**Background**

A robotics hobbyist wants to study two-legged walking at a scale where the balance can be followed by eye. Table-top walkers fall too quickly for that. He needs a walking robot: a pair of powered legs under an open frame that carries its own battery and electronics. It has no arms, head or covers, and carries no payload. One will be built a year.

**Goals**

- Stand about 1.2 m tall (within 50 mm), not counting whatever it hangs by.
- Take six steps in a row without support, one every 0.75 s or quicker. Turning and standing still on one leg are not asked for.
- Bend its knees until the hips are 100 mm lower, and rise again.
- Run for an hour on a charge, at a mean draw of 30 W.
- Let the person beside it cut every drive by hand from 1.5 m away, without relying on software. The drives then stay dead until someone restarts them on purpose.
- Keep boards and wiring within reach while the frame is assembled.

**Constraints**

- Mass: 3.5 kg at most with its battery, so that one person can catch and lift it.
- Supply: a three-cell lithium pack, 11.1 V nominal, which suits the builder's charger.
- Between trials it hangs from a household rail 25 mm in diameter.
- Use: indoors, dry, on a hard and level floor, with adults only.
- Shop: a home workshop with saw, drill press, small lathe and mill, and a 3D printer. Online suppliers offer sheet work, machining, gear cutting, casting, moulding, printed parts, circuit boards and standard components.

# The design

**What one leg has to carry**

The hardest moment of a step is the one on a single foot. The torso then hangs beside the standing hip and the other leg hangs further out. With the hips 244 mm apart, their joint moment equals the whole weight times 122 mm. At the brief's 3.5 kg that is 3.5 × 9.81 × 0.122 = 4.2 N m, and I size the sideways hip joint for it.

The crouch sets the knee. With the hips 100 mm lower, each shin leans 38 degrees. Half the weight then acts 268 × sin 38 = 165 mm from the knee: 17.2 N × 0.165 = 2.8 N m.

**Four joints in a leg**

Each leg gets hip roll, hip pitch, knee and ankle pitch. A powered ankle roll would let the robot stand on one foot, which nobody asks for. It would also put another 62 g servo at the end of the leg. Holding a straight leg 60 degrees forward takes about 0.53 × 9.81 × 0.32 × sin 60 = 1.4 N m at the hip. That servo makes it 1.7, before its bracket is counted.

So the foot is a 16 mm round tube, 148 mm long, with a 31 mm rubber cap on each end. It rocks sideways as the hip rolls, where a flat sole would stand on its edge. Each step is therefore a fall that the next one catches. The battery hangs near the top of the frame, because a higher centre of mass falls more slowly.

**A light skeleton**

Legs and pelvis are 16 mm square aluminium tube, and the torso is 12 mm, all with 1.5 mm walls. Steel tube of the same outside sizes, even with 1 mm walls, would add about 0.5 kg and take the robot from 3.1 kg past its limit. The thigh tube is strong enough: 4.2 N m on it, less its 4.5 mm holes, gives 4,200 / 296 = 14 MPa, against a yield of 170. Its folded cheeks see about 103 × 16.5 / 16.7 = 102 MPa against 160, so fatigue at their bends has to be worked out.

Two 2 mm plates, 64 mm apart, form each hip. Four M4 rods clamp them together with the pelvis and the uprights. A solid plug in each upright's foot keeps the rods from crushing it.

**Getting the torque at hips and knees**

A standard hobby servo gives 2.2 N m at stall, about half of what hip roll needs. A small gearmotor straight on the joint gives less still. I put a 5:1 spur stage after each gearmotor: a 10-tooth steel pinion and a 50-tooth acetal wheel, module 1, at 30.4 mm centres. At 90% efficiency:

- **Hip roll:** a 22 mm motor with 1.2 N m works out at 5.4 N m, of which I count on 5.3 at peak. The acetal sets the continuous rating of 4.5, above the 4.2 needed. The strongest 16 mm motor here would stop at 3.2.
- **Hip pitch:** a 16 mm motor at 53:1 gives 0.42 × 5 × 0.9 = 1.9 N m at peak, against 1.4. A step's 13 degrees take only 0.4, within its continuous 0.9.
- **Knee:** the same size at 90:1 gives 3.2 N m, against 2.8. The 53:1 version would not rise from the crouch. The price is speed, 158 deg/s in place of 270. Lifting the knee 22 degrees in half a 0.75 s step averages 59 deg/s, so that is enough.

**Teeth and shafts**

Hip roll puts 4.2 / 0.025 = 168 N on its teeth. With a form factor of 0.32, a 9 mm face would see 58 MPa, close to acetal's yield. That wheel is therefore 15 mm wide and sees 35 MPa. The other wheels are 9 mm wide, and the knee's reaches 44 MPa at the motor's peak. The teeth's fatigue life is still to be calculated.

The wide mesh lies mostly beyond the end of the roll motor's 4 mm shaft. Overhung, 179 N at 16 mm would bend that shaft to about 450 MPa. A small plate on two pillars therefore carries the pinion's tip in a bush. The pitch and knee pinions stay overhung; the knee's shaft sees 136 × 12 / 6.28 = 260 MPa at peak. Whether its gearhead bears 136 N sideways, and for how long, must be asked of the maker.

Left bare, each mesh could draw in a finger from either side, at hip roll with up to 5.3 / 0.025 = 212 N. A printed guard therefore covers both sides of all six and ends 1 mm from the wheel's teeth. At hip pitch and knee it is a hood, closed over the pinion's end and held to the housing by two M2 screws. At hip roll it sits on the two pillars, between the small plate and the hip plate. The six add about 30 g.

**Pivots that stay in line**

The pitch motor lies across the roll axis, so the pitch axis is only 30.4 mm below it. Each hip and knee joint turns in two flanged bronze bushes. On the gear side a 6 mm stub axle is pinned into the wheel and also turns a potentiometer, through an Oldham coupling. On the other side a steel sleeve takes the thrust. At hip pitch, one-legged standing loads the inner bush with about 3.7 / 0.042 + 15 = 103 N, so the housing's bend is made longer there.

Hip roll is limited to 20 degrees each way by the controller. A separate plate stops it at 24.

**Ankles**

At the ankle a steel-geared hobby servo brings its own sensor and gears. With 3.1 kg on the middle of one cap it needs 30.4 × 0.063 = 1.9 N m, against 2.2 at stall.

**Making a single robot**

No piece can justify a tool of its own. Tubes are sawn and drilled in jigs. Plates and nearly all brackets are 2 mm 5052, laser-cut and, where needed, folded with a 2 mm inside radius. Bearing seats are reamed after folding, because a fold shifts its holes by more than a bush can accept. Wheels and pinions are turned and hobbed from bar, and axles, sleeves and bushes are turned. The gear guards are printed in ABS.

**Power, stop and looms**

A three-cell, 11.1 V lithium pack, as asked, holds 4 Ah and feeds a 15 A fuse. Six motors limited to 1.2 A each, and two stalled servos, draw 9.8 A together. A relay feeds all the drives, and its coil runs through a hand switch on a 2 m lead. Only an arm button can set the relay again. Neither relay nor button is in the model yet; both must be added.

The main board stands on the front of an open plate and carries three driver boards. Each geared joint has a six-core motor loom and a three-core sensor loom. Those that cross a hip do so in slack loops, tied at both ends so that the plugs take no pull. The servos' plugs have a wider pitch, so a sensor cannot be put on the 6 V rail.

**Assembly and service**

Hip carriers, thighs, shins and feet are built on the bench. The hip plates, pelvis and uprights are stacked on their rods, and the legs are lifted into mesh from above downward. The guards at hip roll are already on their pillars by then. At hip pitch and knee the stub axle, potentiometer and pivot screw follow, and then the gear guard. At hip roll the pivot screw comes first, because the driver reaches it through the wheel's bore, before the stub axle and the pitch motor go in. Boards and looms come last. The stop switch is tried before any walking.

Pinions are held on their D shafts with retaining compound, which removes play. To change a motor, its guard must first come off and its pinion be warmed off.

**Check against the brief**

- Height: met, 1,208 mm on straight legs, within 1,150 to 1,250.
- Mass: met by estimate, 3.1 kg against 3.5.
- Six steps at 0.75 s: to be tested. The drives are fast enough, but balance depends on timing, which must first be calculated, and longer steps will need the gyro.
- Crouch of 100 mm: met for travel, since the ankle's 40 degrees allow about 110 mm, and for torque, with 2.8 N m against 3.2, as long as neither leg takes more than 56% of the weight. It can't be held: the knee's continuous 1.5 N m covers a bend of about 40 degrees, so the controller must make it rise at once.
- One hour: 44 Wh / 30 W = 1.5 h by estimate; to be tested.
- Hand stop: reach met with the 2 m lead, for 1.5 m. As specified, the switch opens the relay without software. Staying dead after a stop is to be tested at first power-up.
- Rail: met for size, the strap's loop is 26 mm. Its closure must still be shown to hold 34 N.
- Access: met, boards and looms are open.

Another weak spot is the ankle, which has no torque to spare when the load reaches a cap's outer edge. There it needs 30.4 × 0.072 = 2.2 N m, all of its stall torque, so a stronger servo must be fitted before release.

design.py (build123d, millimetres) builds the pieces and their assembly, and ends with product, the parts list, where each made piece names the folder of its shop programs. Its other words: bodies: what moves as one, the first standing still; joins: how the copies of a body hold; joints: a tree, each at 0 in the pose drawn; flexible: thin and springy; couples: gears, screws, belts and cables; cables: drawn only; order: each copy with the way it comes from, and how far; show: about six seconds of the product at work; yearly: how many are made in a year; spec: the ratings, loads, sizes and flows of such a product; drives: what moves each axis; balances: it walks, flies, swims or balances. Part 1 of 3:

FILE: design.py
"""A 1.20 m home-built biped: hip roll, hip pitch, knee and ankle in each leg. It faces -y; its left leg is at +x."""
from collections import defaultdict
from math import acos, atan2, copysign, cos, degrees, pi, radians, sin, tan

from build123d import *


# ---- Stock and standard holes
SHEET, BEND = 2, 2  # all sheet, and its inside bend radius
TUBE, SLIM, WALL, TUBE_R = 16, 12, 1.5, 0.5  # square tube of legs and pelvis, and of the torso
M2_HOLE, M3_HOLE, M4_HOLE = 2.4, 3.4, 4.3
ROD_SPACER, ROD_SPACER_WALL = 10, 2.5
WASHERS = {3: (3.2, 7, 0.5), 4: (4.3, 9, 0.8)}  # ISO 7089: bore, outside, thickness
CRUSH_D, CRUSH_WALL, CRUSH_HOLE = 5, 0.9, 5.1  # a sleeve under a head or nut that would dent a tube
PLUG_SIDE, PLUG_L, PLUG_NOTCH = 8.8, 38, 4.5  # solid in the foot of each upright
BREAK = 0.3  # lead-in on turned ends, and the chamfer inside and outside the ends of the long tubes; short tubes and sheet are tumbled

HIP_X, PITCH_Y, THIGH, SHIN = 122, -44.5, 265, 268
RANGES = {"hip roll": (-20, 20), "hip pitch": (-60, 30), "knee": (0, 90), "ankle": (-40, 40)}  # the controller's; past them the links meet before a potentiometer ends
POSE = {"left": (-1.5, -17, 18, 9), "right": (0, -12.5, 10, -3)}  # in the order of RANGES, from a straight leg
CROUCH, DIP, LEAN, TOE, SPLAY = 3, 49, 2.5, 1, 2  # standing, in degrees: the knees, at rest and bent, the torso's lean, the toes' press, the legs' spread
STEP, LIFT, LIFT_AT_HIP, SWAY = 3.5, 22, 0.4, 6  # walking: the hips' reach, a swinging knee and its hip's share, the rock toward the standing foot
STEPS, STEP_SECONDS, DIP_SECONDS = 6, 0.65, 0.8

# ---- The gear stage of all six hip and knee joints; only the steel pinion is shifted, so the acetal teeth stay whole
MODULE, PRESSURE, SHIFT = 1, 20, 0.4
PINION_TEETH, WHEEL_TEETH = 10, 50
CENTRES, RATIO = MODULE * ((PINION_TEETH + WHEEL_TEETH) / 2 + SHIFT), WHEEL_TEETH / PINION_TEETH
PINION_D, PINION_FACE, PINION_HUB, PINION_HUB_L, PINION_BACKLASH = 12.7, 13, 8, 4.5, 0.09
PINION_OUT = 2.5  # hub from the motor's face
PINION_SEAT_L, PINION_FLAT_PLAY, PINION_RELIEF, DRILL_POINT = 12, 0.02, 4.1, 118  # a D bore over the shaft's length, drilled clear beyond it
WHEEL_D, WHEEL_FACE, WHEEL_L, WHEEL_HUB, WHEEL_BACKLASH = MODULE * (WHEEL_TEETH + 2), 9, 18, 16, 0.05
WHEEL_RECESS, WHEEL_WEB, WHEEL_PCD, WHEEL_HOLE, WHEEL_PIN_Z = 37, 5, 26, 3.1, 13.5
SET_SCREW = 2.5  # M2.5 in the pinions
SPRING_PINS = {2: (0.4, 0.45, 0.24), 4: (0.8, 0.75, 0.48)}  # ISO 8752: wall, lead-in, and the slot as fitted
CROSS_PIN = 2  # a spring pin through each wheel's hub and its stub axle
# The roll stage holds torso and swinging leg, up to 4.2 N m: 168 N on its teeth
ROLL_WHEEL_FACE, ROLL_WHEEL_L, ROLL_WHEEL_PIN_Z, ROLL_WHEEL_GAP = 15, 20, 17, 1.5
ROLL_PINION_FACE, ROLL_PINION_HUB_L, ROLL_SET_SCREW = 16.5, 5.5, 3
ROLL_DOWEL, ROLL_DOWEL_L, ROLL_DOWEL_X = 4, 10, 12  # two spring pins through housing, yoke and wheel: 220 N each at the peak, 11 MPa in the acetal

# ---- Pivots
AXLE, AXLE_PLAY, END_PLAY, GAP = 6, 0.04, 0.1, 3.5  # GAP: between the two sheets of a pivot
BUSH_D, BUSH_PRESS, BUSH_FLANGE = 9, 0.04, 12
SLEEVE_HEAD, SLEEVE_HEAD_L, SLEEVE_BORE = 9, 1, 4.1
BUSH_FLANGE_L = GAP - SLEEVE_HEAD_L - END_PLAY  # the sleeve's side locates a link, the gear's side floats
BUSH_L, ANKLE_FLOAT = BUSH_FLANGE_L + SHEET, 0.7  # at the ankle the servo locates, and the sleeve floats
SLEEVE_L, ANKLE_SLEEVE_L = BUSH_L + 2 * END_PLAY, BUSH_L + 2 * ANKLE_FLOAT
SPIGOT_L, SPIGOT_PLAY = 1.8, 0.03  # a wheel or a steady pillar in a reamed hole of its sheet
STUB_L, STUB_IN = 25, 0.5  # STUB_IN: its shoulder, past the bush
STUB_HOLES = {"hub first": STUB_IN + BUSH_L + ROLL_WHEEL_GAP + ROLL_WHEEL_L - ROLL_WHEEL_PIN_Z,  # at the roll axis
              "hub last": STUB_IN + 2 * SHEET + GAP + WHEEL_PIN_Z}  # at the others

# ---- Gearmotor, 16 mm planetary: 4 mm D shaft, 8 mm boss, two M2 on 13 mm
MOTOR_D, GEARBOX_L, MOTOR_L = 16, 22, 52
MOTOR_SHAFT, MOTOR_SHAFT_L, MOTOR_FLAT, MOTOR_BOSS, MOTOR_BOSS_L, MOTOR_PCD, MOTOR_TAP = 4, 14, 3.5, 8, 1.5, 13, 4
MOTOR_SEAT = MOTOR_BOSS + 0.03
ENCODER_D, PCB, MAGNET_D, MAGNET_L, ENCODER_PLUG = 17, 1.6, 8, 5, (3.5, 9, 4)
# The knee has the same motor and case with a 90:1 gearhead: rising from a crouch a fifth lower takes up to 3 N m, 120 N on the teeth, 42 MPa at their roots
# Hip roll has a 22 mm motor and gearhead behind the hip plate: the same shaft, 12 mm boss, four M2.5 on 17 mm
ROLL_MOTOR_D, ROLL_GEARBOX_L, ROLL_MOTOR_L, ROLL_BOSS, ROLL_PCD, ROLL_SCREW_HOLE = 22, 32, 64, 12, 17, 2.9
ROLL_SEAT = ROLL_BOSS + 0.03

# ---- Potentiometer, 12.5 mm square: M6 x 0.75 bush, 3 mm shaft, keyed socket
POT_W, POT_DEPTH, POT_BUSH, POT_BUSH_L, POT_SHAFT = 12.5, 8, 6, 5, 2.98
POT_HOLE, POT_NUT, POT_NUT_L = 6.2, 8, 2
POT_SOCKET, POT_PLUG, POT_PLUG_END, POT_PLUG_GRIP = (5, 9.4, 5), (3.6, 8, 7), 14, 0.06  # POT_PLUG_END: from the axis
# An Oldham coupling turns it, and slides where the link floats or the bracket stands off centre
COUPLING_D, COUPLING_BORE, COUPLING_HUB, COUPLING_DISC, COUPLING_GAP, COUPLING_TONGUE, COUPLING_SET = 8, 3, 3, 3, 0.3, (2, 1.3), 2
COUPLING_L = 2 * (COUPLING_HUB + COUPLING_GAP) + COUPLING_DISC
POT_REACH = POT_BUSH_L + 0.5 + COUPLING_L  # from its seat to the stub axle's shoulder
POT_SHAFT_L, POT_SEAT = POT_REACH - COUPLING_L + COUPLING_HUB, STUB_IN + POT_REACH  # POT_SEAT: from the end of the stub's bush

# ---- Housing of a pitch or knee drive, about the joint's axis
HOUSING_X, HOUSING_BACK, HOUSING_FRONT = 21, 13, 12
HOUSING_LOW, HOUSING_TOP, IDLER_TOP, WEB_EDGE = 15, 43, 12, 16
HEEL_H, HEEL_L, HEEL_R = 6, 8, 1  # at the hip the idler cheek carries the standing leg, so its bend rises past the tie and ends in a radius
GUARD_X, GUARD_LOW, GUARD_DEPTH, GUARD_TIE = 48, 18, 12, 38
KNEE_BOLTS = (18, 36)
KNEE_BACK = TUBE / 2 + HOUSING_BACK
SENSOR_X, SENSOR_W, SENSOR_FOOT, SENSOR_SCREW = HOUSING_X - SHEET - POT_SEAT, 16, 12, 8

# ---- Printed guards over the gears' meshes, about the pinion's axis
MESH_WALL, MESH_PLAY, MESH_LOW, MESH_FOOT, MESH_RELIEF, MESH_SCREWS = 1.6, 1, 12, 20, 2.5, (7.3, 9.1)  # MESH_RELIEF: round the heads of the motor's screws
ROLL_GUARD, ROLL_GUARD_TOP, ROLL_GUARD_PLAY, ROLL_GUARD_RELIEF = (36.6, 26), 13, 0.1, (21, 3)

# ---- Fork cheeks and leg tubes, down from the joint's axis
FORK_X = HOUSING_X + GAP
FORK_W, FORK_DISC, FORK_SHOULDER, FORK_L, FORK_BOLTS = 25, 36, 25.5, 55, (33, 48)
DOWEL_HOLE, DOWEL_PLAY, DOWEL_BORE, DOWEL_L = 4.5, 0.02, 3.2, TUBE + 2 * SHEET - 0.2  # hollow dowels round the fork's bolts
TUBE_START, THIGH_TUBE, SHIN_TUBE = 25, 235, 190

# ---- Hip frame, about the roll axis; x is outward
HIP_W, HIP_TOP, HIP_WAIST, TONGUE, TONGUE_TOP, HIP_CHAMFER = 68, 79, 21.5, 30, 11, 9
HIP_RODS = {"top outer": (24, 70), "top inner": (-24, 70), "low inner": (-28, 47), "low outer": (24, 36)}
HIP_SPARE = (-24, 35)
HIP_GAP = 64
REAR_Y = -SLIM / 2 - SHEET  # front face of the rear plate
FRONT_Y = REAR_Y - HIP_GAP  # rear face of the front plate
ROD_START, ROD_L = FRONT_Y - 9.5, {"top outer": 85, "top inner": 95, "low inner": 160, "low outer": 160}
STRIP_Y, STRIP_W, STRIP_EDGE = 68, 26, 7
STEADY_W, STEADY_TOP, STEADY_TIP, STEADY_SLOPE = 36, 12.5, 8.5, 30  # about the roll pinion's axis
STEADY_POSTS, STEADY_PILLAR, STEADY_PILLAR_D, STEADY_SEAT, STEADY_TAP, JOURNAL_L = (13, 7.5), 26, 8, 5, 11, 6
STOP_ANGLE, STOP_SPACER, STOP_EAR, STOP_SLOPE_X, STOP_HOLE = 24, 8, 6, 12, 4.1  # the roll stop, a close fit on the two low rods behind the front plate
SENSOR_PLATE, SENSOR_PLATE_UP, SENSOR_POSTS, SENSOR_PILLAR = (38, 24), 4, (11, 10), BUSH_FLANGE_L + POT_SEAT - SHEET
YOKE_W, YOKE_TOP, YOKE_FRONT_LOW, YOKE_REAR_LOW, TIES = 34, 17, 22, 13, (12.5, -17)
YOKE_FRONT, YOKE_REAR = FRONT_Y + GAP, REAR_Y - ROLL_WHEEL_GAP - ROLL_WHEEL_L
TIE_D, TIE_TAP, TIE_L = 7, 10, PITCH_Y + HOUSING_BACK - YOKE_FRONT - 2 * SHEET

# ---- Ankle and foot, about the ankle's axis; x is outward
SERVO_L, SERVO_W, SERVO_UP, SERVO_DOWN, SERVO_AXIS = 40.4, 20, 10, 26.5, 10.1  # standard hobby servo
SERVO_EARS, SERVO_EAR_T, SERVO_HOLES, SERVO_COLLAR = 54.5, 2.5, (49.5, 10), 1.6
HORN_D, HORN_T, HORN_TOP, HORN_PCD, HORN_TAP = 20, 3, 16, 14, 8
HORN_PILOT = 5.6  # reamed in line with the bush; the head of the horn's centre screw stands in it
C_INNER, C_W, C_TOP, C_BOLTS, C_SPARE, CUSHION = 48.5, 24, 45, (17, 6), 7, 5
EAR_X = C_INNER / 2 - HORN_TOP
CLINCH_D, CLINCH_L, CLINCH_SHANK, CLINCH_SHANK_L = 7.9, 2, 5.4, 0.9  # self-clinching nut M4
CRADLE_WALL, CRADLE_FLOOR, CRADLE_Y, CRADLE_POST, CRADLE_SPARE = CLINCH_L + ANKLE_FLOAT - C_INNER / 2, -13, (-27, 47), 8, -9
ANGLE_X, ANGLE_H, ANGLE_BOLTS = 26, 39, (13, 28)
ANGLE_Z = C_TOP + CUSHION - SHIN  # underside of the shin angles, from the knee
FOOT_D, FOOT_WALL, FOOT_L, FOOT_BOLTS, FOOT_CROSS_HOLE = 16, 1, 148, (-22, 42), -32
FOOT_Z = CRADLE_FLOOR - FOOT_D / 2
CAP_D, CAP_L, CAP_EDGE, CAP_GRIP = 31, 22, 2, 0.5

# ---- Torso; heights from the roll axes
PELVIS_L, PELVIS_Y, PELVIS_Z = 310, REAR_Y - TUBE / 2, HIP_RODS["top outer"][1]
UPRIGHT_X, UPRIGHT_LOW = 96, 40
TORSO_TOP, TORSO_W = 608, 2 * UPRIGHT_X + SLIM
BAR_PITCH = 34
BARS = (TORSO_TOP - SLIM / 2, TORSO_TOP - SLIM / 2 - BAR_PITCH)
PLATE_H, PLATE_Z, PLATE_BOLTS, PLATE_SPARE = 126, 174, 112, 21
GYRO_BRACKET, GYRO_BRACKET_Z, GYRO_WINDOW, GYRO_WINDOW_R = (46, 20, 30), 78, (32, 25), 2
GYRO_BOARD, GYRO_BOARD_UP, GYRO_BOLTS, GYRO_PLUG = (32, 18), 4, 12, (6, 6)  # GYRO_PLUG: above the board's middle, and its height
LOOM_TIE_X, LOOM_TIE_PITCH = (GYRO_BRACKET[0] + GYRO_WINDOW[0]) / 4, 18
TAPE, BAR_TAPE, UPRIGHT_TAPE = 0.4, (-66, 89), 169
BATTERY, BATTERY_X = (132, 35, 35), -21
STRAP_W, STRAP_T, STRAP_LOOP, STRAP_RISE, STRAP_X = 22, 1.5, 26, 29, (-7, -23)
FUSE_HOLDER, FUSE_X, FUSE_TIE = (20, 11, 16), 60, 66
POWER_PLUG, POWER_PLUG_AT = (13, 10, 27), (55, 0, BARS[1] - 75)
STOP_D, STOP_L, STOP_Z = 24, 64, 190  # the hand stop, parked behind the plate
HANK_D, HANK_R, HANK_Z, HANK_TURNS = 12, 18, (165, 212), 9  # its 2 m of lead, laid in a hank
CLIP_W, CLIP_T, CLIP_RISE, CLIP_FOOT, CLIP_GRIP = 10, 0.5, 2.7, 8, 0.2  # spring tool clips for both
P_CLIP_T, P_CLIP_SCREW, P_CLIP_END = 1.2, 9.5, 14.5  # grips the lead ahead of its plug

MAIN_BOARD, MAIN_AT, MAIN_HOLES, STANDOFF_L = (150, 110), (-15, 170), (128, 68), 20
DRIVER_BOARD, DRIVER_PITCH, DRIVER_V, STACK = (36, 50), 41, 24, 11
PIN = 2.54
BOARD_HOLE, DRIVER_POST = 3.2, (-14.6, -12)
TAB_HOLE, TAB_V = 3.5, 21
HEADER_PINS, HEADER_U, HEADER_V = 8, 6 * PIN, 13.5
MOTOR_PLUG_U, MOTOR_PLUG_V, PLUG_W, PLUG_H = 8.6, -20.5, 5.8, 16
ROW_PITCH, ROW_V = 13, -50
ROW = ["right servo", "right knee", "right hip roll", "right hip pitch", "gyro", "stop", "left hip pitch", "left hip roll", "left knee", "left servo"]
ROW_WAYS = {name: {"gyro": 4, "stop": 2}.get(name, 3) for name in ROW}
ROW_PLUGS = {name: "Servo board plug" if "servo" in name else f"Plug {ROW_WAYS[name]}-way" for name in ROW}
VH_PIN, VH_HOLE, VH_BODY, VH_BEHIND, VH_LATCH = 3.96, 1.7, (11.8, 6.8, 16.5), 4.8, (9.4, 1.7, 12)  # JST VH at the servos' 6 V: its pins and a potentiometer's plug don't fit each other
CHANNELS = ["right knee", "right hip pitch", "right hip roll", "left hip roll", "left hip pitch", "left knee"]  # two to a driver board; the middle one has the roll motors' larger fuses
TERMINAL_AT, TERMINAL = (68.5, 46), (10, 10.2, 14)

# ---- Looms
MOTOR_LOOM, SENSOR_LOOM, POWER_WIRE, SERVO_WIRE, CORE = 4.5, 3, 2.8, 1.3, 1.2
MOTOR_CORES, SENSOR_CORES = ("red", "black", "blue", "#5a3fa0", "green", "brown"), ("green", "yellow", "black")
TIE_W, TIE_T, TIE_EDGE = 2.5, 1, 4  # TIE_EDGE: from a tie's hole to the edge of its sheet
THIGH_TIES, SHIN_TIES, PELVIS_TIE, UPRIGHT_TIE, CARRIER_TIE = (88, 165), (76, 166), 50, 88, 22
SERVO_PLUG, SERVO_PLUG_Z = (8, 3, 14), -62

X, Y, Z = Vector(1, 0, 0), Vector(0, 1, 0), Vector(0, 0, 1)
ON_FLOOR = (Align.CENTER, Align.CENTER, Align.MIN)
HANGING = (Align.CENTER, Align.CENTER, Align.MAX)
SIDES = {"left": 1, "right": -1}


# ================================================================ Sketches that several pieces share
def folded(*corners):
    """The section of a sheet folded square, whose middle runs through these corners."""
    points = [Vector(corner) for corner in corners]
    lefts = [Z.cross(b - a).normalized() * (SHEET / 2) for a, b in zip(points, points[1:])]
    shifts = [lefts[0], *(a + b for a, b in zip(lefts, lefts[1:])), lefts[-1]]
    with BuildSketch() as section:
        Polygon(*[p - s for p, s in zip(points, shifts)], *[p + s for p, s in zip(points, shifts)][::-1], align=None)
        for point, before, after in zip(points[1:], lefts, lefts[1:]):
            inward = (before + after) * (1 if before.cross(after).Z > 0 else -1)
            fillet(section.vertices().sort_by_distance(point - inward)[0], BEND + SHEET)
            fillet(section.vertices().sort_by_distance(point + inward)[0], BEND)
    return section.sketch


def square_tube(side):
    with BuildSketch() as section:
        RectangleRounded(side, side, TUBE_R)
        Rectangle(side - 2 * WALL, side - 2 * WALL, mode=Mode.SUBTRACT)
    return section.sketch


def toothed(teeth, shift, outside, backlash):
    """An involute wheel with a tooth on +x."""
    pitch, alpha = MODULE * teeth / 2, radians(PRESSURE)
    base, root, tip = pitch * cos(alpha), pitch - MODULE * (1.25 - shift), outside / 2
    thick = MODULE * (pi / 2 + 2 * shift * tan(alpha)) - backlash

    def flank(r):
        a = acos(min(base / r, 1))
        return thick / (2 * pitch) + tan(alpha) - alpha - tan(a) + a

    def polar(r, a):
        return r * cos(a), r * sin(a)

    start, step = max(base, root), 2 * pi / teeth
    radii = [start + (tip - start) * f for f in (0, 0.15, 0.4, 0.7, 1)]
    with BuildSketch() as wheel:
        with BuildLine():
            for k in range(teeth):
                for hand in (-1, 1):
                    Spline(*[polar(r, k * step + hand * flank(r)) for r in radii])
                    if root < base:
                        Line(polar(root, k * step + hand * flank(base)), polar(base, k * step + hand * flank(base)))
                ThreePointArc(*[polar(tip, k * step + f * flank(tip)) for f in (-1, 0, 1)])
                ThreePointArc(*[polar(root, (k + 0.5) * step + f * (step / 2 - flank(start))) for f in (-1, 0, 1)])
        make_face()
    return wheel.sketch


def hip_outline():
    """A hip plate seen along the roll axis, with the holes that both plates have."""
    neck = TONGUE / 2
    half = [(neck, 0), (neck, TONGUE_TOP), (neck + HIP_CHAMFER, HIP_WAIST), (HIP_W / 2, HIP_WAIST), (HIP_W / 2, HIP_TOP)]
    with BuildSketch() as plate:
        with BuildLine():
            Polyline(*half, *[(-x, y) for x, y in reversed(half)])
            ThreePointArc((-neck, 0), (0, -neck), (neck, 0))
        make_face()
        fillet([v for v in plate.vertices() if 0 < v.Y and abs(v.X) < HIP_W / 2 - 1], 6)
        fillet([v for v in plate.vertices() if abs(v.X) > HIP_W / 2 - 1], 1)
        with Locations(*HIP_RODS.values(), HIP_SPARE):
            Circle(M4_HOLE / 2, mode=Mode.SUBTRACT)
    return plate.sketch


def band(corners, thick):
    """A closed strap that lies round these corners."""
    with BuildSketch() as loop:
        Polygon(*corners, align=None)
        inside = loop.sketch
        offset(amount=thick)
        add(inside, mode=Mode.SUBTRACT)
    return loop.sketch


def circle_points(diameter, start):
    return [(diameter / 2 * cos(radians(a)), diameter / 2 * sin(radians(a))) for a in range(start, start + 360, 90)]


def break_ends(tube, axis):
    """Chamfers both ends of a tube, inside and out."""
    ends = tube.faces().sort_by(axis)
    chamfer(ends[0].edges() + ends[-1].edges(), BREAK)


def drill(plane, diameter, points, depth=None):
    """Holes square to a plane: right through, or so deep behind it."""
    with BuildSketch(plane) as holes:
        with Locations(*points):
            Circle(diameter / 2)
    extrude(holes.sketch, amount=-depth if depth else TORSO_W, both=not depth, mode=Mode.SUBTRACT)


# ================================================================ Torso
def upright_rods():
    return [(HIP_X + x - UPRIGHT_X, z) for x, z in (HIP_RODS["top inner"], HIP_RODS["low inner"])]


def make_left_upright():
    plate = [PLATE_Z + k * PLATE_BOLTS / 2 for k in (-1, 1)]
    with BuildPart() as tube:
        extrude(Plane.XY.offset(UPRIGHT_LOW) * square_tube(SLIM), amount=TORSO_TOP - UPRIGHT_LOW)
        break_ends(tube, Axis.Z)
        drill(Plane.XZ, M4_HOLE, upright_rods())
        drill(Plane.XZ, M3_HOLE, [(0, z) for z in (*BARS, *plate)] + [(0, z - PLATE_SPARE) for z in plate])
        drill(Plane.XZ.offset(SLIM / 2), CRUSH_HOLE, [(0, z) for z in (*BARS, *plate)], WALL)
    return tube.part


def make_right_upright():
    return mirror(make_left_upright(), Plane.YZ)


def make_upright_plug():
    """Bonded into the upright's foot, where the hip's rods clamp it."""
    with BuildPart() as plug:
        with Locations((0, 0, UPRIGHT_LOW)):
            Box(PLUG_SIDE, PLUG_SIDE, PLUG_L, align=ON_FLOOR)
        with BuildSketch(Plane.XZ):  # the rods lie off centre, so their holes are open notches
            with Locations(*[(x + copysign(PLUG_SIDE / 2, x), z) for x, z in upright_rods()]):
                SlotCenterToCenter(PLUG_SIDE, PLUG_NOTCH)
        extrude(amount=PLUG_SIDE, both=True, mode=Mode.SUBTRACT)
    return plug.part


def make_short_crush_sleeve():
    return spacer(CRUSH_D, CRUSH_WALL, SLIM - WALL)


def make_long_crush_sleeve():
    return spacer(CRUSH_D, CRUSH_WALL, TUBE - WALL)


def make_top_bar():
    with BuildPart() as tube:
        extrude(Plane.YZ * square_tube(SLIM), amount=TORSO_W / 2, both=True)
        drill(Plane.XZ, M3_HOLE, bolts := [(s * UPRIGHT_X, 0) for s in (-1, 1)])
        drill(Plane.XZ.offset(WALL - SLIM / 2), CRUSH_HOLE, bolts, WALL)
    return tube.part


def make_pelvis_tube():
    with BuildPart() as tube:
        extrude(Plane.YZ * square_tube(TUBE), amount=PELVIS_L / 2, both=True)
        break_ends(tube, Axis.X)
        drill(Plane.XZ, M4_HOLE, [(s * (HIP_X + HIP_RODS[rod][0]), 0) for s in (-1, 1) for rod in ("top outer", "top inner")])
        drill(Plane.XZ, M3_HOLE, bolts := [(s * GYRO_BOLTS, 0) for s in (-1, 1)])
        drill(Plane.XZ.offset(WALL - TUBE / 2), CRUSH_HOLE, bolts, WALL)
    return tube.part


def make_electronics_plate():
    with BuildPart() as plate:
        with BuildSketch():
            RectangleRounded(TORSO_W, PLATE_H, 1)
            with GridLocations(2 * UPRIGHT_X, PLATE_BOLTS, 2, 2):
                Circle(M3_HOLE / 2, mode=Mode.SUBTRACT)
            with Locations((MAIN_AT[0], MAIN_AT[1] - PLATE_Z)), GridLocations(*MAIN_HOLES, 2, 2):
                Circle(M3_HOLE / 2, mode=Mode.SUBTRACT)
        extrude(amount=SHEET)
    return plate.part


def make_gyro_bracket():
    """A length of rectangular tube with a window in front; its back lies on y = 0."""
    width, depth, height = GYRO_BRACKET
    with BuildPart() as bracket:
        with BuildSketch(Plane.YZ):
            with Locations((-depth / 2, 0)):
                RectangleRounded(depth, height, TUBE_R)
                Rectangle(depth - 2 * WALL, height - 2 * WALL, mode=Mode.SUBTRACT)
        extrude(amount=width / 2, both=True)
        with BuildSketch(Plane.XZ.offset(depth)):
            RectangleRounded(*GYRO_WINDOW, GYRO_WINDOW_R)
        extrude(amount=-WALL, mode=Mode.SUBTRACT)
        drill(Plane.XZ, M3_HOLE, [(s * GYRO_BOLTS, PELVIS_Z - GYRO_BRACKET_Z) for s in (-1, 1)])
    return bracket.part


def driver_posts():
    return [(k * DRIVER_PITCH + DRIVER_POST[0], DRIVER_V + DRIVER_POST[1]) for k in (-1, 0, 1)]


def make_main_board():
    with BuildPart() as board:
        with BuildSketch():
            Rectangle(*MAIN_BOARD)
            with GridLocations(*MAIN_HOLES, 2, 2):
                Circle(BOARD_HOLE / 2, mode=Mode.SUBTRACT)
        extrude(amount=PCB)
        drill(Plane.XY, BOARD_HOLE, driver_posts())
        drill(Plane.XY, VH_HOLE, [(row_plug(f"{name} servo").X + k * VH_PIN, ROW_V) for name in SIDES for k in (-1, 0, 1)])
    return board.part


def make_driver_board():
    with BuildPart() as board:
        Box(*DRIVER_BOARD, PCB, align=ON_FLOOR)
        drill(Plane.XY, TAB_HOLE, [(0, TAB_V)])
        drill(Plane.XY, BOARD_HOLE, [DRIVER_POST])
    return board.part


def make_roll_driver_board():
    return make_driver_board()


# ================================================================ Hip frame
def make_front_hip_plate():
    with BuildPart() as plate:
        extrude(hip_outline(), amount=SHEET, dir=Z)
        drill(Plane.XY, M4_HOLE, [(0, 0)])
    return plate.part


def make_rear_hip_plate():
    with BuildPart() as plate:
        extrude(hip_outline(), amount=SHEET, dir=Z)
        drill(Plane.XY, BUSH_D, [(0, 0)])
        drill(Plane.XY, ROLL_SEAT, [(0, CENTRES)])
        drill(Plane.XY, ROLL_SCREW_HOLE, [(x, CENTRES + y) for x, y in circle_points(ROLL_PCD, 45)])
        drill(Plane.XY, M3_HOLE, [(k * SENSOR_POSTS[0], SENSOR_POSTS[1]) for k in (-1, 1)])
        drill(Plane.XY, STEADY_SEAT, [(k * STEADY_POSTS[0], CENTRES + STEADY_POSTS[1]) for k in (-1, 1)])
    return plate.part


def make_pinion_steady():
    """Carries the tip of the roll pinion, whose teeth mesh beyond the end of the motor's shaft; its slopes stay 3 mm clear of the yoke on its stop."""
    x, shoulder = STEADY_W / 2, STEADY_W / 2 * tan(radians(STEADY_SLOPE)) - STEADY_TIP
    with BuildPart() as plate:
        with BuildSketch() as outline:
            Polygon((0, -STEADY_TIP), (x, shoulder), (x, STEADY_TOP), (-x, STEADY_TOP), (-x, shoulder), align=None)
            fillet(outline.vertices(), 4)
        extrude(amount=SHEET)
        drill(Plane.XY, BUSH_D, [(0, 0)])
        drill(Plane.XY, STEADY_SEAT, [(k * STEADY_POSTS[0], STEADY_POSTS[1]) for k in (-1, 1)])
    return plate.part


def make_steady_pillar():
    """Its spigots set the steady in line with the motor; M3 in both ends."""
    length = STEADY_PILLAR + 2 * SPIGOT_L
    with BuildPart() as post:
        Cylinder((STEADY_SEAT - SPIGOT_PLAY) / 2, length, align=ON_FLOOR)
        chamfer(post.edges().filter_by(GeomType.CIRCLE), BREAK)
        with Locations((0, 0, SPIGOT_L)):
            Cylinder(STEADY_PILLAR_D / 2, STEADY_PILLAR, align=ON_FLOOR)
        drill(Plane.XY, 2.5, [(0, 0)])
        for end in (Plane.XY.offset(length), Plane.YX):
            drill(end, 3, [(0, 0)], STEADY_TAP)
    return post.part


def make_roll_stop():
    """Past the controller's range the yoke's top lands flat on one of its slopes, and the hip's rods take the blow."""
    tip, slope = YOKE_TOP / cos(radians(STOP_ANGLE)), tan(radians(STOP_ANGLE))
    (outer, outer_z), (inner, inner_z) = rods = HIP_RODS["low outer"], HIP_RODS["low inner"]
    outer, inner = outer + STOP_EAR, inner - STOP_EAR
    with BuildPart() as plate:
        with BuildSketch() as outline:
            Polygon((0, tip), (outer, tip + outer * slope), (outer, outer_z + STOP_EAR), (inner, inner_z + STOP_EAR + 1), (inner, inner_z - STOP_EAR / 2),
                    (-STOP_SLOPE_X, tip + STOP_SLOPE_X * slope), align=None)
            fillet(outline.vertices(), 4)
        extrude(amount=SHEET)
        drill(Plane.XY, STOP_HOLE, rods)
    return plate.part


def spacer(diameter, wall, length):
    with BuildPart() as tube:
        with BuildSketch():
            Circle(diameter / 2)
            Circle(diameter / 2 - wall, mode=Mode.SUBTRACT)
        extrude(amount=length)
    return tube.part


def make_short_hip_spacer():
    return spacer(ROD_SPACER, ROD_SPACER_WALL, HIP_GAP - TUBE)


def make_long_hip_spacer():
    return spacer(ROD_SPACER, ROD_SPACER_WALL, HIP_GAP - STOP_SPACER - SHEET)


def make_stop_spacer():
    return spacer(ROD_SPACER, ROD_SPACER_WALL, STOP_SPACER)


def make_yoke_spacer():
    """Ties the yoke's front leg to the housing's web; M3 in both ends."""
    with BuildPart() as post:
        Cylinder(TIE_D / 2, TIE_L, align=ON_FLOOR)
        chamfer(post.edges().filter_by(GeomType.CIRCLE), BREAK)
        drill(Plane.XY, 2.5, [(0, 0)])
        for end in (Plane.XY.offset(TIE_L), Plane.YX):
            drill(end, 3, [(0, 0)], TIE_TAP)
    return post.part


def make_guard_strip():
    """Its two holes for the rods lie on the x axis; the third takes the tie of the leg's looms."""
    span = (Vector(HIP_RODS["low outer"]) - Vector(HIP_RODS["low inner"])).length
    with BuildPart() as strip:
        with BuildSketch():
            with Locations((0, STRIP_EDGE - STRIP_W / 2)):
                RectangleRounded(round(span + 2 * STRIP_EDGE), STRIP_W, 1)
            with GridLocations(span, 0, 2, 1):
                Circle(M4_HOLE / 2, mode=Mode.SUBTRACT)
            with Locations((span / 2, STRIP_EDGE - STRIP_W + TIE_EDGE)):
                Circle(M3_HOLE / 2, mode=Mode.SUBTRACT)
        extrude(amount=SHEET)
    return strip.part


def make_roll_sensor_plate():
    with BuildPart() as plate:
        with BuildSketch():
            with Locations((0, SENSOR_PLATE_UP)):
                RectangleRounded(*SENSOR_PLATE, 2)
            Circle(POT_HOLE / 2, mode=Mode.SUBTRACT)
            with Locations(*[(k * SENSOR_POSTS[0], SENSOR_POSTS[1]) for k in (-1, 1)]):
                Circle(M3_HOLE / 2, mode=Mode.SUBTRACT)
        extrude(amount=SHEET)
    return plate.part


def roll_dowels():
    """Across and up from the roll axis."""
    return [(k * ROLL_DOWEL_X, 0) for k in (-1, 1)]


def make_roll_yoke():
    """About the roll axis, which is y."""
    front, rear, top = YOKE_FRONT + SHEET / 2, YOKE_REAR - SHEET / 2, YOKE_TOP - SHEET / 2
    with BuildPart() as yoke:
        extrude(Plane.YZ * folded((front, -YOKE_FRONT_LOW), (front, top), (rear, top), (rear, -YOKE_REAR_LOW)), amount=YOKE_W / 2, both=True)
        fillet(yoke.edges().filter_by(Axis.Y).filter_by_position(Axis.Z, -YOKE_FRONT_LOW, -YOKE_REAR_LOW), 2)
        drill(Plane.XZ, M3_HOLE, circle_points(WHEEL_PCD, 45))  # the front four let the key through to the wheel's screws
        drill(Plane.XZ, M3_HOLE, [(k * TIES[0], TIES[1]) for k in (-1, 1)])
        drill(Plane.XZ, BUSH_D, [(0, 0)])  # the bush in front, the wheel's spigot behind
        drill(Plane.XZ.offset(SHEET - YOKE_REAR), ROLL_DOWEL, roll_dowels(), SHEET)
    return yoke.part


# ================================================================ Drives
def housing(gear, knee):
    """About the joint's axis, which is x; gear: the side of the motor's cheek. The web is behind at the hip and in front at the knee."""
    web = -1 if knee else 1
    x, y, front = gear * (HOUSING_X - SHEET / 2), web * (HOUSING_BACK - SHEET / 2), -web * HOUSING_FRONT
    guard = -gear * (GUARD_X - SHEET / 2)
    heel, bend_top = HOUSING_BACK - HEEL_L, IDLER_TOP + (0 if knee else HEEL_H)
    cheek = Plane.YZ.offset(gear * (HOUSING_X - SHEET / 2) + SHEET / 2)
    with BuildPart() as box:
        extrude(Plane.XY.offset(-HOUSING_LOW) * folded((x, front), (x, y), (-gear * WEB_EDGE, y)), amount=HOUSING_LOW + HOUSING_TOP, dir=Z)
        extrude(Plane.XY.offset(-HOUSING_LOW) * folded((0, y), (-x, y), (-x, front)), amount=HOUSING_LOW + bend_top, dir=Z)
        if knee:
            extrude(Plane.XY.offset(GUARD_LOW) * folded((0, y), (guard, y), (guard, web * (HOUSING_BACK - GUARD_DEPTH))), amount=HOUSING_TOP - GUARD_LOW, dir=Z)
        else:
            with BuildSketch(Plane.YZ.offset(-x)):
                Polygon((front, IDLER_TOP), (heel - HEEL_H, IDLER_TOP), (heel, bend_top), (front, bend_top), align=None)
            extrude(amount=SHEET / 2, both=True, mode=Mode.SUBTRACT)
            with BuildSketch(Plane.XZ.offset(-y)):
                with Locations((-gear * (WEB_EDGE + HEEL_R), bend_top + HEEL_R)):
                    Rectangle(HEEL_R, HEEL_R, align=(Align.MIN if gear > 0 else Align.MAX, Align.MAX))
                    Circle(HEEL_R, mode=Mode.SUBTRACT)
            extrude(amount=SHEET / 2, both=True)
        corners = box.edges().filter_by(Axis.X).filter_by_position(Axis.Y, front, front)
        fillet(corners.filter_by_position(Axis.Z, -HOUSING_LOW, IDLER_TOP), 10)
        fillet(box.edges().filter_by(Axis.X).filter_by_position(Axis.Y, front, front).sort_by(Axis.Z)[-1], 3)
        drill(Plane.YZ, BUSH_D, [(0, 0)])
        drill(cheek, MOTOR_SEAT, [(0, CENTRES)], SHEET)
        drill(cheek, M2_HOLE, [(k * MOTOR_PCD / 2, CENTRES) for k in (-1, 1)], SHEET)  # clear of the wheel, for the key
        drill(cheek, 2, [(k * MESH_SCREWS[0], CENTRES + MESH_SCREWS[1]) for k in (-1, 1)], SHEET)  # tapped M2, for the gear guard
        drill(Plane.XZ, M3_HOLE, [(-gear * SENSOR_SCREW, 0)])
        if knee:
            drill(Plane.XZ, M3_HOLE, [(0, z) for z in KNEE_BOLTS])
            drill(Plane.YZ.offset(guard + SHEET / 2), M3_HOLE, [(web * (HOUSING_BACK - GUARD_DEPTH + TIE_EDGE), GUARD_TIE)], SHEET)
            with BuildSketch(cheek):  # the guard bars the motor's way in, so its shaft enters by this slot
                with Locations((0, (CENTRES + HOUSING_TOP) / 2)):
                    Rectangle(M4_HOLE, HOUSING_TOP - CENTRES)
            extrude(amount=-SHEET, mode=Mode.SUBTRACT)
        else:
            drill(Plane.XZ, M3_HOLE, [(u, CENTRES + v) for u, v in circle_points(WHEEL_PCD, 45) + [(k * TIES[0], TIES[1]) for k in (-1, 1)]])
            drill(Plane.XZ, ROLL_DOWEL, [(u, CENTRES + v) for u, v in roll_dowels()])
            drill(Plane.XZ, M4_HOLE, [(0, CENTRES)])  # lets the driver through to the front pivot's screw
    return box.part


def make_left_hip_housing():
    return housing(1, knee=False)


def make_right_hip_housing():
    return mirror(make_left_hip_housing(), Plane.YZ)


def make_left_knee_housing():
    return housing(-1, knee=True)


def make_right_knee_housing():
    return mirror(make_left_knee_housing(), Plane.YZ)


def make_sensor_bracket():
    """Holds the potentiometer on the joint's axis, which is x; its foot lies on the web at +y."""
    x, y = SENSOR_X + SHEET / 2, HOUSING_BACK - 1.5 * SHEET
    with BuildPart() as bracket:
        extrude(folded((x, -SENSOR_W / 2), (x, y), (-SENSOR_FOOT, y)), amount=SENSOR_W / 2, both=True, dir=Z)
        drill(Plane.YZ, POT_HOLE, [(0, 0)])
        drill(Plane.XZ, M3_HOLE, [(-SENSOR_SCREW, 0)])
    return bracket.part


def cheek(head):
    """One side of a fork, cranked out from the tube to +x; head: the diameter of its round end."""
    inner, outer, shoulder = (TUBE + SHEET) / 2, FORK_X + SHEET / 2, SHEET / 2 - FORK_SHOULDER
    with BuildSketch(Plane.YZ) as side:
        Circle(head / 2)
        Rectangle(FORK_W, FORK_L, align=(Align.CENTER, Align.MAX))
        fillet(side.vertices().group_by(Axis.Y)[0], 4)
    with BuildPart() as fork:
        extrude(Plane.XZ * folded((inner, -FORK_L), (inner, shoulder), (outer, shoulder), (outer, head)), amount=head, both=True)
        extrude(side.sketch, amount=2 * FORK_X, mode=Mode.INTERSECT)
        drill(Plane.YZ, DOWEL_HOLE, [(0, -z) for z in FORK_BOLTS])
        if head > FORK_W:
            drill(Plane.YZ, M3_HOLE, circle_points(WHEEL_PCD, 0))
        drill(Plane.YZ, BUSH_D if head > FORK_W else M4_HOLE, [(0, 0)])
    return fork.part


def make_gear_cheek():
    return cheek(FORK_DISC)


def make_idler_cheek():
    return cheek(FORK_W)


def make_fork_dowel():
    """Through both cheeks and the tube, round a bolt: two of them hold a fork's pivot holes in line."""
    with BuildPart() as dowel:
        Cylinder((DOWEL_HOLE - DOWEL_PLAY) / 2, DOWEL_L, align=ON_FLOOR)
        chamfer(dowel.edges().filter_by(GeomType.CIRCLE), BREAK)
        drill(Plane.XY, DOWEL_BORE, [(0, 0)])
    return dowel.part


def hubbed_wheel(face, length, pin_z, dowels=()):
    """It seats on z = 0; the spigot below centres it in its link."""
    with BuildPart() as wheel:
        extrude(toothed(WHEEL_TEETH, 0, WHEEL_D, WHEEL_BACKLASH), amount=face, dir=Z)
        drill(Plane.XY.offset(face), WHEEL_RECESS, [(0, 0)], face - WHEEL_WEB)
        Cylinder(WHEEL_HUB / 2, length, align=ON_FLOOR)
        Cylinder((BUSH_D - SPIGOT_PLAY) / 2, SPIGOT_L, align=HANGING)
        drill(Plane.XY, AXLE, [(0, 0)])
        ends = wheel.faces().sort_by(Axis.Z)
        chamfer(ends[0].edges() + ends[-1].edges(), BREAK)
        drill(Plane.XY, WHEEL_HOLE, circle_points(WHEEL_PCD, 45))
        drill(Plane.YZ, CROSS_PIN, [(0, pin_z)])
        if dowels:
            drill(Plane.YX, ROLL_DOWEL, dowels)
    return wheel.part


def make_gear_wheel():
    return hubbed_wheel(WHEEL_FACE, WHEEL_L, WHEEL_PIN_Z)


def make_roll_wheel():
    return hubbed_wheel(ROLL_WHEEL_FACE, ROLL_WHEEL_L, ROLL_WHEEL_PIN_Z, roll_dowels())


def pinion_bore():
    """The D of the motor's shaft, with its flat at +x."""
    with BuildSketch() as bore:
        Circle(MOTOR_SHAFT / 2)
        with Locations((MOTOR_FLAT + PINION_FLAT_PLAY, 0)):
            Rectangle(MOTOR_SHAFT, MOTOR_SHAFT, mode=Mode.SUBTRACT)
    return bore.sketch


def hubbed_pinion(hub, face, set_screw, journal):
    """The D bore carries the torque; retaining compound fills its play, and the set screw holds the pinion along the shaft."""
    mouth, relief = MOTOR_SHAFT / 2 + BREAK, PINION_RELIEF / 2
    with BuildPart() as pinion:
        extrude(Plane.XY.offset(hub) * toothed(PINION_TEETH, SHIFT, PINION_D, PINION_BACKLASH), amount=face, dir=Z)
        Cylinder(PINION_HUB / 2, hub, align=ON_FLOOR)
        if journal:
            with Locations((0, 0, hub + face)):
                Cylinder((AXLE - AXLE_PLAY) / 2, journal, align=ON_FLOOR)
            chamfer(pinion.faces().sort_by(Axis.Z)[-1].edges(), BREAK)
        chamfer(pinion.faces().sort_by(Axis.Z)[0].edges(), BREAK)
        extrude(pinion_bore(), amount=PINION_SEAT_L, mode=Mode.SUBTRACT)
        Cone(mouth, 0, mouth, align=ON_FLOOR, mode=Mode.SUBTRACT)
        with Locations((0, 0, PINION_SEAT_L)):
            Cylinder(relief, face + journal, align=ON_FLOOR, mode=Mode.SUBTRACT)
            Cone(0, relief, relief / tan(radians(DRILL_POINT / 2)), align=HANGING, mode=Mode.SUBTRACT)
        drill(Plane.YZ.offset(PINION_HUB / 2), set_screw, [(0, hub / 2)], PINION_HUB / 2)
    return pinion.part


def make_pinion():
    return hubbed_pinion(PINION_HUB_L, PINION_FACE, SET_SCREW, 0)


def make_roll_pinion():
    return hubbed_pinion(ROLL_PINION_HUB_L, ROLL_PINION_FACE, ROLL_SET_SCREW, JOURNAL_L)


def make_gear_guard():
    """A hood over the pinion, which lies on the z axis with its wheel toward -y; its foot seats on z = 0."""
    bore, depth = PINION_D / 2 + MESH_PLAY, PINION_OUT - SHEET + PINION_HUB_L + PINION_FACE + MESH_PLAY
    wheel_end = GAP + SHEET + WHEEL_FACE + MESH_PLAY
    with BuildPart() as guard:
        Box(MESH_FOOT, HOUSING_TOP - CENTRES, SHEET, align=(Align.CENTER, Align.MIN, Align.MIN))
        for half, length, mode in ((bore + MESH_WALL, depth + MESH_WALL, Mode.ADD), (bore, depth, Mode.SUBTRACT)):
            with BuildSketch():
                Circle(half)
                Rectangle(2 * half, MESH_LOW, align=(Align.CENTER, Align.MAX))
            extrude(amount=length, mode=mode)
        drill(Plane.XY.offset(wheel_end), WHEEL_D + 2 * MESH_PLAY, [(0, -CENTRES)], wheel_end)
        with Locations((0, MESH_RELIEF, 0)):  # the heads of the motor's screws
            Box(MESH_FOOT + 2, 2 * MESH_LOW, MESH_RELIEF, align=(Align.CENTER, Align.MAX, Align.MIN), mode=Mode.SUBTRACT)
        drill(Plane.XY, M2_HOLE, [(k * MESH_SCREWS[0], MESH_SCREWS[1]) for k in (-1, 1)])
    return guard.part


def make_roll_guard():
    """It sits on the steady's pillars, with the pinion on the z axis and the wheel toward -y; its back lies on z = 0."""
    with BuildPart() as guard:
        with BuildSketch():
            with Locations((0, ROLL_GUARD_TOP)):
                Rectangle(*ROLL_GUARD, align=(Align.CENTER, Align.MAX))
            Circle(PINION_D / 2 + MESH_PLAY, mode=Mode.SUBTRACT)
            with Locations((0, -CENTRES)):
                Circle(WHEEL_D / 2 + MESH_PLAY, mode=Mode.SUBTRACT)
            with Locations(*[(k * STEADY_POSTS[0], STEADY_POSTS[1]) for k in (-1, 1)]):
                Circle((STEADY_PILLAR_D + ROLL_GUARD_PLAY) / 2, mode=Mode.SUBTRACT)
        extrude(amount=STEADY_PILLAR - END_PLAY)
        Box(ROLL_GUARD_RELIEF[0], 3 * ROLL_GUARD[1], ROLL_GUARD_RELIEF[1], align=ON_FLOOR, mode=Mode.SUBTRACT)  # the heads of the motor's screws
    return guard.part


def make_stub_axle():
    """Its shoulder lies on z = 0. The wheel's cross pin goes through one of its holes; the tip below takes the potentiometer's coupling."""
    with BuildPart() as axle:
        Cylinder((AXLE - AXLE_PLAY) / 2, STUB_L, align=ON_FLOOR)
        chamfer(axle.edges().filter_by(GeomType.CIRCLE), BREAK)
        Cylinder(POT_SHAFT / 2, COUPLING_HUB, align=HANGING)
        chamfer(axle.faces().sort_by(Axis.Z)[0].edges(), BREAK)
        drill(Plane.YZ, CROSS_PIN, [(0, z) for z in STUB_HOLES.values()])
    return axle.part


def make_flanged_bush():
    """Its flange stands on z = 0."""
    with BuildPart() as bush:
        Cylinder(BUSH_FLANGE / 2, BUSH_FLANGE_L, align=ON_FLOOR)
        Cylinder((BUSH_D + BUSH_PRESS) / 2, SHEET, align=HANGING)
        drill(Plane.XY, AXLE, [(0, 0)])
        ends = bush.faces().sort_by(Axis.Z)
        chamfer(ends[0].edges() + ends[-1].edges(), BREAK)
    return bush.part


def journal_sleeve(length):
    """Runs greased in a bush, and is clamped end to end by an M4 screw."""
    with BuildPart() as sleeve:
        Cylinder((AXLE - AXLE_PLAY) / 2, length, align=ON_FLOOR)
        with Locations((0, 0, length)):
            Cylinder(SLEEVE_HEAD / 2, SLEEVE_HEAD_L, align=ON_FLOOR)
        ends = sleeve.faces().sort_by(Axis.Z)
        chamfer(ends[0].edges() + ends[-1].edges(), BREAK)
        drill(Plane.XY, SLEEVE_BORE, [(0, 0)])
    return sleeve.part


def make_pivot_sleeve():
    return journal_sleeve(SLEEVE_L)


def make_ankle_sleeve():
    return journal_sleeve(ANKLE_SLEEVE_L)


# ================================================================ Legs and feet
def make_thigh_tube():
    """Down from the hip's pitch axis."""
    with BuildPart() as tube:
        extrude(Plane.XY.offset(-TUBE_START) * square_tube(TUBE), amount=-THIGH_TUBE)
        break_ends(tube, Axis.Z)
        drill(Plane.YZ, DOWEL_HOLE, [(0, -z) for z in FORK_BOLTS])
        drill(Plane.XZ, M3_HOLE, bolts := [(0, z - THIGH) for z in KNEE_BOLTS])
        drill(Plane.XZ.offset(TUBE / 2), CRUSH_HOLE, bolts, WALL)
    return tube.part


def make_shin_tube():
    """Down from the knee's axis."""
    with BuildPart() as tube:
        extrude(Plane.XY.offset(-TUBE_START) * square_tube(TUBE), amount=-SHIN_TUBE)
        drill(Plane.YZ, DOWEL_HOLE, [(0, -z) for z in FORK_BOLTS])
        drill(Plane.YZ, M3_HOLE, [(0, ANGLE_Z + z) for z in ANGLE_BOLTS])
    return tube.part


def make_shin_angle():
    inner = (TUBE + SHEET) / 2
    with BuildPart() as angle:
        extrude(Plane.XZ * folded((inner, ANGLE_H), (inner, SHEET / 2), (ANGLE_X, SHEET / 2)), amount=C_W / 2, both=True)
        fillet(angle.edges().filter_by(Axis.X).group_by(Axis.Z)[-1], 2)
        drill(Plane.YZ, M3_HOLE, [(0, z) for z in ANGLE_BOLTS])
        drill(Plane.XY, M3_HOLE, [(C_BOLTS[0], k * C_BOLTS[1]) for k in (-1, 1)])
    return angle.part


def make_ankle_bracket():
    """A C about the ankle's axis, with the horn's holes at +x."""
    x, top = (C_INNER + SHEET) / 2, C_TOP - SHEET / 2
    with BuildSketch(Plane.YZ) as side:
        Circle(C_W / 2)
        Rectangle(C_W, C_TOP, align=(Align.CENTER, Align.MIN))
    with BuildPart() as bracket:
        extrude(Plane.XZ * folded((-x, -C_W), (-x, top), (x, top), (x, -C_W)), amount=C_W, both=True)
        extrude(side.sketch, amount=C_INNER, both=True, mode=Mode.INTERSECT)
        drill(Plane.XY.offset(C_TOP), M3_HOLE, [(i * C_BOLTS[0], k * C_BOLTS[1]) for i in (-1, 1) for k in (-1, 1)], SHEET)
        drill(Plane.YZ.offset(C_INNER / 2 + SHEET), M3_HOLE, circle_points(HORN_PCD, 0), SHEET)
        drill(Plane.XY.offset(C_TOP), M3_HOLE, [(0, k * C_SPARE) for k in (-1, 1)], SHEET)
        drill(Plane.YZ, HORN_PILOT, [(0, 0)])
        drill(Plane.YZ.offset(-C_INNER / 2), BUSH_D, [(0, 0)], SHEET)
    return bracket.part


def ear_holes():
    """The servo's four ear holes, as y and z about the ankle's axis."""
    return [(SERVO_L / 2 - SERVO_AXIS + i * SERVO_HOLES[0] / 2, k * SERVO_HOLES[1] / 2) for i in (-1, 1) for k in (-1, 1)]

def make_left_servo_cradle():
    """About the ankle's axis: a floor, a wall for the pivot and two posts for the servo's ears."""
    wall, post, floor = CRADLE_WALL + SHEET / 2, EAR_X - SHEET / 2, CRADLE_FLOOR + SHEET / 2
    middle, window = SERVO_L / 2 - SERVO_AXIS, SERVO_L + 1
    edges = (CRADLE_WALL + SHEET + BEND + 1, EAR_X - SHEET - BEND)
    with BuildPart() as cradle:
        with BuildSketch(Plane.XY.offset(CRADLE_FLOOR)) as plan:
            with Locations((sum(edges) / 2, sum(CRADLE_Y) / 2)):
                RectangleRounded(edges[1] - edges[0], CRADLE_Y[1] - CRADLE_Y[0], 3)
        extrude(plan.sketch, amount=SHEET)
        extrude(Plane.XZ.offset(C_W / 2) * folded((wall, C_W / 2), (wall, floor), (0, floor)), amount=C_W / 2 + SERVO_L - SERVO_AXIS, dir=Y)
        for k in (-1, 1):
            extrude(Plane.XZ.offset(-middle - k * window / 2) * folded((post, SERVO_W / 2), (post, floor), (0, floor)), amount=CRADLE_POST, dir=Y * k)
        fillet(cradle.edges().filter_by(Axis.X).filter_by_position(Axis.Z, SERVO_W / 2, C_W / 2), 2)
        drill(Plane.XY, M3_HOLE, [(x, y) for x in (0, CRADLE_SPARE) for y in FOOT_BOLTS])
        drill(Plane.YZ.offset(EAR_X), M3_HOLE, ear_holes(), SHEET)
        drill(Plane.YZ.offset(CRADLE_WALL + SHEET), CLINCH_SHANK, [(0, 0)], SHEET)
    return cradle.part


def make_right_servo_cradle():
    return mirror(make_left_servo_cradle(), Plane.YZ)


def make_foot_tube():
    with BuildPart() as tube:
        with BuildSketch(Plane.XZ):
            Circle(FOOT_D / 2)
            Circle(FOOT_D / 2 - FOOT_WALL, mode=Mode.SUBTRACT)
        extrude(amount=FOOT_L / 2, both=True)
        drill(Plane.XY, M3_HOLE, bolts := [(0, y) for y in FOOT_BOLTS])
        drill(Plane.XY, CRUSH_HOLE, bolts, FOOT_D)
        drill(Plane.YZ, M3_HOLE, [(FOOT_CROSS_HOLE, 0)])
    return tube.part


# ================================================================ Bought units
def motor_case(across, length, head_length, boss, screw, screws):
    """Gearhead and can; its face lies on z = 0."""
    with BuildPart() as case:
        Cylinder(across / 2, length, align=HANGING)
        ends = case.faces().sort_by(Axis.Z)
        chamfer(ends[0].edges() + ends[-1].edges(), 0.3)
        for depth in (MOTOR_TAP + 1, head_length + 0.5, length - 3):  # seams
            with BuildSketch(Plane.XY.offset(-depth)):
                Circle(across / 2)
                Circle(across / 2 - 0.4, mode=Mode.SUBTRACT)
            extrude(amount=0.5, mode=Mode.SUBTRACT)
        Cylinder(boss / 2, MOTOR_BOSS_L, align=ON_FLOOR)
        drill(Plane.XY, screw, screws, MOTOR_TAP)
        drill(Plane.XY.offset(MOTOR_BOSS_L), MOTOR_SHAFT + 0.04, [(0, 0)], MOTOR_BOSS_L + 8)
    return case.part


def make_motor_case():
    return motor_case(MOTOR_D, MOTOR_L, GEARBOX_L, MOTOR_BOSS, 2, [(0, k * MOTOR_PCD / 2) for k in (-1, 1)])


def make_roll_motor_case():
    return motor_case(ROLL_MOTOR_D, ROLL_MOTOR_L, ROLL_GEARBOX_L, ROLL_BOSS, 2.5, circle_points(ROLL_PCD, 45))


def make_motor_shaft():
    with BuildPart() as shaft:
        with Locations((0, 0, -7.9)):
            Cylinder(MOTOR_SHAFT / 2 - 0.01, MOTOR_SHAFT_L + 7.9, align=ON_FLOOR)
        chamfer(shaft.edges().sort_by(Axis.Z)[-1], 0.3)
        with Locations((MOTOR_FLAT, 0, MOTOR_BOSS_L + 1)):
            Box(MOTOR_SHAFT, MOTOR_SHAFT, MOTOR_SHAFT_L, align=ON_FLOOR, mode=Mode.SUBTRACT)
    return shaft.part


def make_motor_encoder():
    with BuildPart() as board:
        with Locations((0, 0, -MOTOR_L)):
            Cylinder(ENCODER_D / 2, PCB, align=HANGING)
        with Locations(((ENCODER_D - ENCODER_PLUG[0]) / 2 - 0.5, 0, -MOTOR_L - PCB)):
            Box(*ENCODER_PLUG, align=HANGING)
        with Locations((0, 0, -MOTOR_L - PCB)), PolarLocations(6.2, 2, 135, 180):  # Hall sensors
            Box(1.5, 4, 3, align=HANGING)
    return board.part


def make_encoder_magnet():
    with BuildPart() as magnet:
        with Locations((0, 0, -MOTOR_L - PCB)):
            Cylinder(MAGNET_D / 2, MAGNET_L, align=HANGING)
    return magnet.part


def make_potentiometer_body():
    """It seats on z = 0; its socket opens to +x."""
    with BuildPart() as body:
        Box(POT_W, POT_W, POT_DEPTH, align=HANGING)
        fillet(body.edges().filter_by(Axis.Z), 1)
        with Locations(Plane.ZY.offset(-POT_W / 2)), Locations((-POT_DEPTH / 2, 0, 0)):
            Box(*POT_SOCKET, align=HANGING)
        with Locations(Plane((POT_PLUG_END - POT_PLUG[2], 0, -POT_DEPTH / 2), Z, X)):
            add(make_sensor_plug(POT_PLUG[1] - POT_PLUG_GRIP), mode=Mode.SUBTRACT)
        Cylinder(POT_BUSH / 2, POT_BUSH_L, align=ON_FLOOR)
        drill(Plane.XY.offset(POT_BUSH_L), POT_SHAFT + 0.06, [(0, 0)], POT_BUSH_L + 2)
    return body.part


def make_sensor_plug(width=POT_PLUG[1]):
    with BuildPart() as plug:
        Box(POT_PLUG[0], width, POT_PLUG[2], align=ON_FLOOR)
        with Locations((POT_PLUG[0] / 2, 0, 0)):  # the key
            Box(0.8, 2, POT_PLUG[2], align=ON_FLOOR)
    return plug.part


def make_coupling_hub():
    """Its outer face lies on z = 0, its set screw at +x."""
    with BuildPart() as hub:
        Cylinder(COUPLING_D / 2, COUPLING_HUB + COUPLING_TONGUE[1], align=ON_FLOOR)
        with Locations(*[(0, k * (COUPLING_D + COUPLING_TONGUE[0]) / 2, COUPLING_HUB) for k in (-1, 1)]):
            Box(COUPLING_D, COUPLING_D, COUPLING_TONGUE[1], align=ON_FLOOR, mode=Mode.SUBTRACT)
        drill(Plane.XY, COUPLING_BORE, [(0, 0)])
        drill(Plane.YZ.offset(COUPLING_D / 2), COUPLING_SET, [(0, COUPLING_HUB / 2)], COUPLING_D / 2)
    return hub.part


def make_coupling_disc():
    """A slot along x below, and one along y above."""
    width, depth = COUPLING_TONGUE
    with BuildPart() as disc:
        Cylinder(COUPLING_D / 2, COUPLING_DISC, align=ON_FLOOR)
        Box(COUPLING_D + 1, width, depth, align=ON_FLOOR, mode=Mode.SUBTRACT)
        with Locations((0, 0, COUPLING_DISC)):
            Box(width, COUPLING_D + 1, depth, align=HANGING, mode=Mode.SUBTRACT)
    return disc.part


def make_potentiometer_shaft():
    with BuildPart() as shaft:
        with Locations((0, 0, -1.9)):
            Cylinder(POT_SHAFT / 2, POT_SHAFT_L + 1.9, align=ON_FLOOR)
        chamfer(shaft.edges().sort_by(Axis.Z)[-1], 0.3)
    return shaft.part


def make_potentiometer_nut():
    with BuildPart() as ring:
        with BuildSketch():
            RegularPolygon(POT_NUT / 2, 6, major_radius=False)
            Circle(POT_BUSH / 2, mode=Mode.SUBTRACT)
        extrude(amount=POT_NUT_L)
    return ring.part


def make_servo_case():
    """The ears' underside lies on z = 0, the output on the z axis; the lead leaves at +x."""
    middle = SERVO_AXIS - SERVO_L / 2
    with BuildPart() as case:
        with BuildSketch(Plane.XY.offset(-SERVO_DOWN)):
            with Locations((middle, 0)):
                RectangleRounded(SERVO_L, SERVO_W, 1)
        extrude(amount=SERVO_DOWN + SERVO_UP)
        with BuildSketch(Plane.XY.offset(-3), Plane.XY.offset(7 - SERVO_DOWN)):  # seams
            with Locations((middle, 0)):
                Rectangle(SERVO_L, SERVO_W)
                RectangleRounded(SERVO_L - 0.5, SERVO_W - 0.5, 1, mode=Mode.SUBTRACT)
        extrude(amount=0.3, mode=Mode.SUBTRACT)
        with BuildSketch():
            with Locations((middle, 0)):
                RectangleRounded(SERVO_EARS, SERVO_W - 1, 1.5)
                with GridLocations(*SERVO_HOLES, 2, 2):
                    Circle(1.9, mode=Mode.SUBTRACT)
        extrude(amount=SERVO_EAR_T)
        with Locations((0, 0, SERVO_UP), (-8, 0, SERVO_UP)):
            Cylinder(5, SERVO_COLLAR, align=ON_FLOOR)
        drill(Plane.XY.offset(SERVO_UP + SERVO_COLLAR), 6, [(0, 0)], 8)
        with Locations((SERVO_AXIS, 0, 4 - SERVO_DOWN)):  # the lead's grommet
            Box(3, 6, 4)
        with BuildSketch(Plane.YZ.offset(SERVO_AXIS)):  # the round cap on the case's end
            with Locations((0, -11)):
                Circle(3.5)
        extrude(amount=0.6)
    return case.part


def make_servo_output():
    """The splined shaft with its round horn."""
    with BuildPart() as horn:
        with Locations((0, 0, HORN_TOP)):
            Cylinder(HORN_D / 2, HORN_T, align=HANGING)
            Cylinder(4.4, HORN_TOP - SERVO_UP - SERVO_COLLAR - 0.2, align=HANGING)
            Cylinder(2.97, HORN_TOP - SERVO_UP - SERVO_COLLAR + 7.9, align=HANGING)
        drill(Plane.XY.offset(HORN_TOP), 3, [(0, 0)], HORN_TAP)
        drill(Plane.XY, 3, circle_points(HORN_PCD, 0))
    return horn.part


def make_foot_cap():
    with BuildPart() as cap:
        Cylinder(CAP_D / 2, CAP_L, align=HANGING)
        fillet(cap.edges().filter_by(GeomType.CIRCLE), CAP_EDGE)
        drill(Plane.XY, FOOT_D - CAP_GRIP, [(0, 0)])
    return cap.part


def block(size, rounding):
    with BuildPart() as case:
        Box(*size, align=ON_FLOOR)
        fillet(case.edges().filter_by(Axis.Z), rounding)
    return case.part


def make_battery():
    with BuildPart() as pack:
        Box(*BATTERY)
        fillet(pack.edges(), 3)
    return pack.part


def make_fuse():
    with BuildPart() as fuse:
        Box(11, 4, 9, align=ON_FLOOR)
        chamfer(fuse.edges().group_by(Axis.Z)[-1], 0.8)
    return fuse.part


def make_plug(ways):
    """A keyed plug in its header, on the board."""
    with BuildPart() as plug:
        Box(ways * PIN + 0.4, PLUG_W, PLUG_H, align=ON_FLOOR)
        with Locations((0, PLUG_W / 2, 3)):  # the ramp of the latch
            Box(ways * PIN - 1.6, 1.6, PLUG_H, align=ON_FLOOR, mode=Mode.SUBTRACT)
        with Locations((0, -0.4, PLUG_H)), GridLocations(PIN, 0, ways, 1):
            Box(1.7, 2.4, 1.5, align=HANGING, mode=Mode.SUBTRACT)
    return plug.part
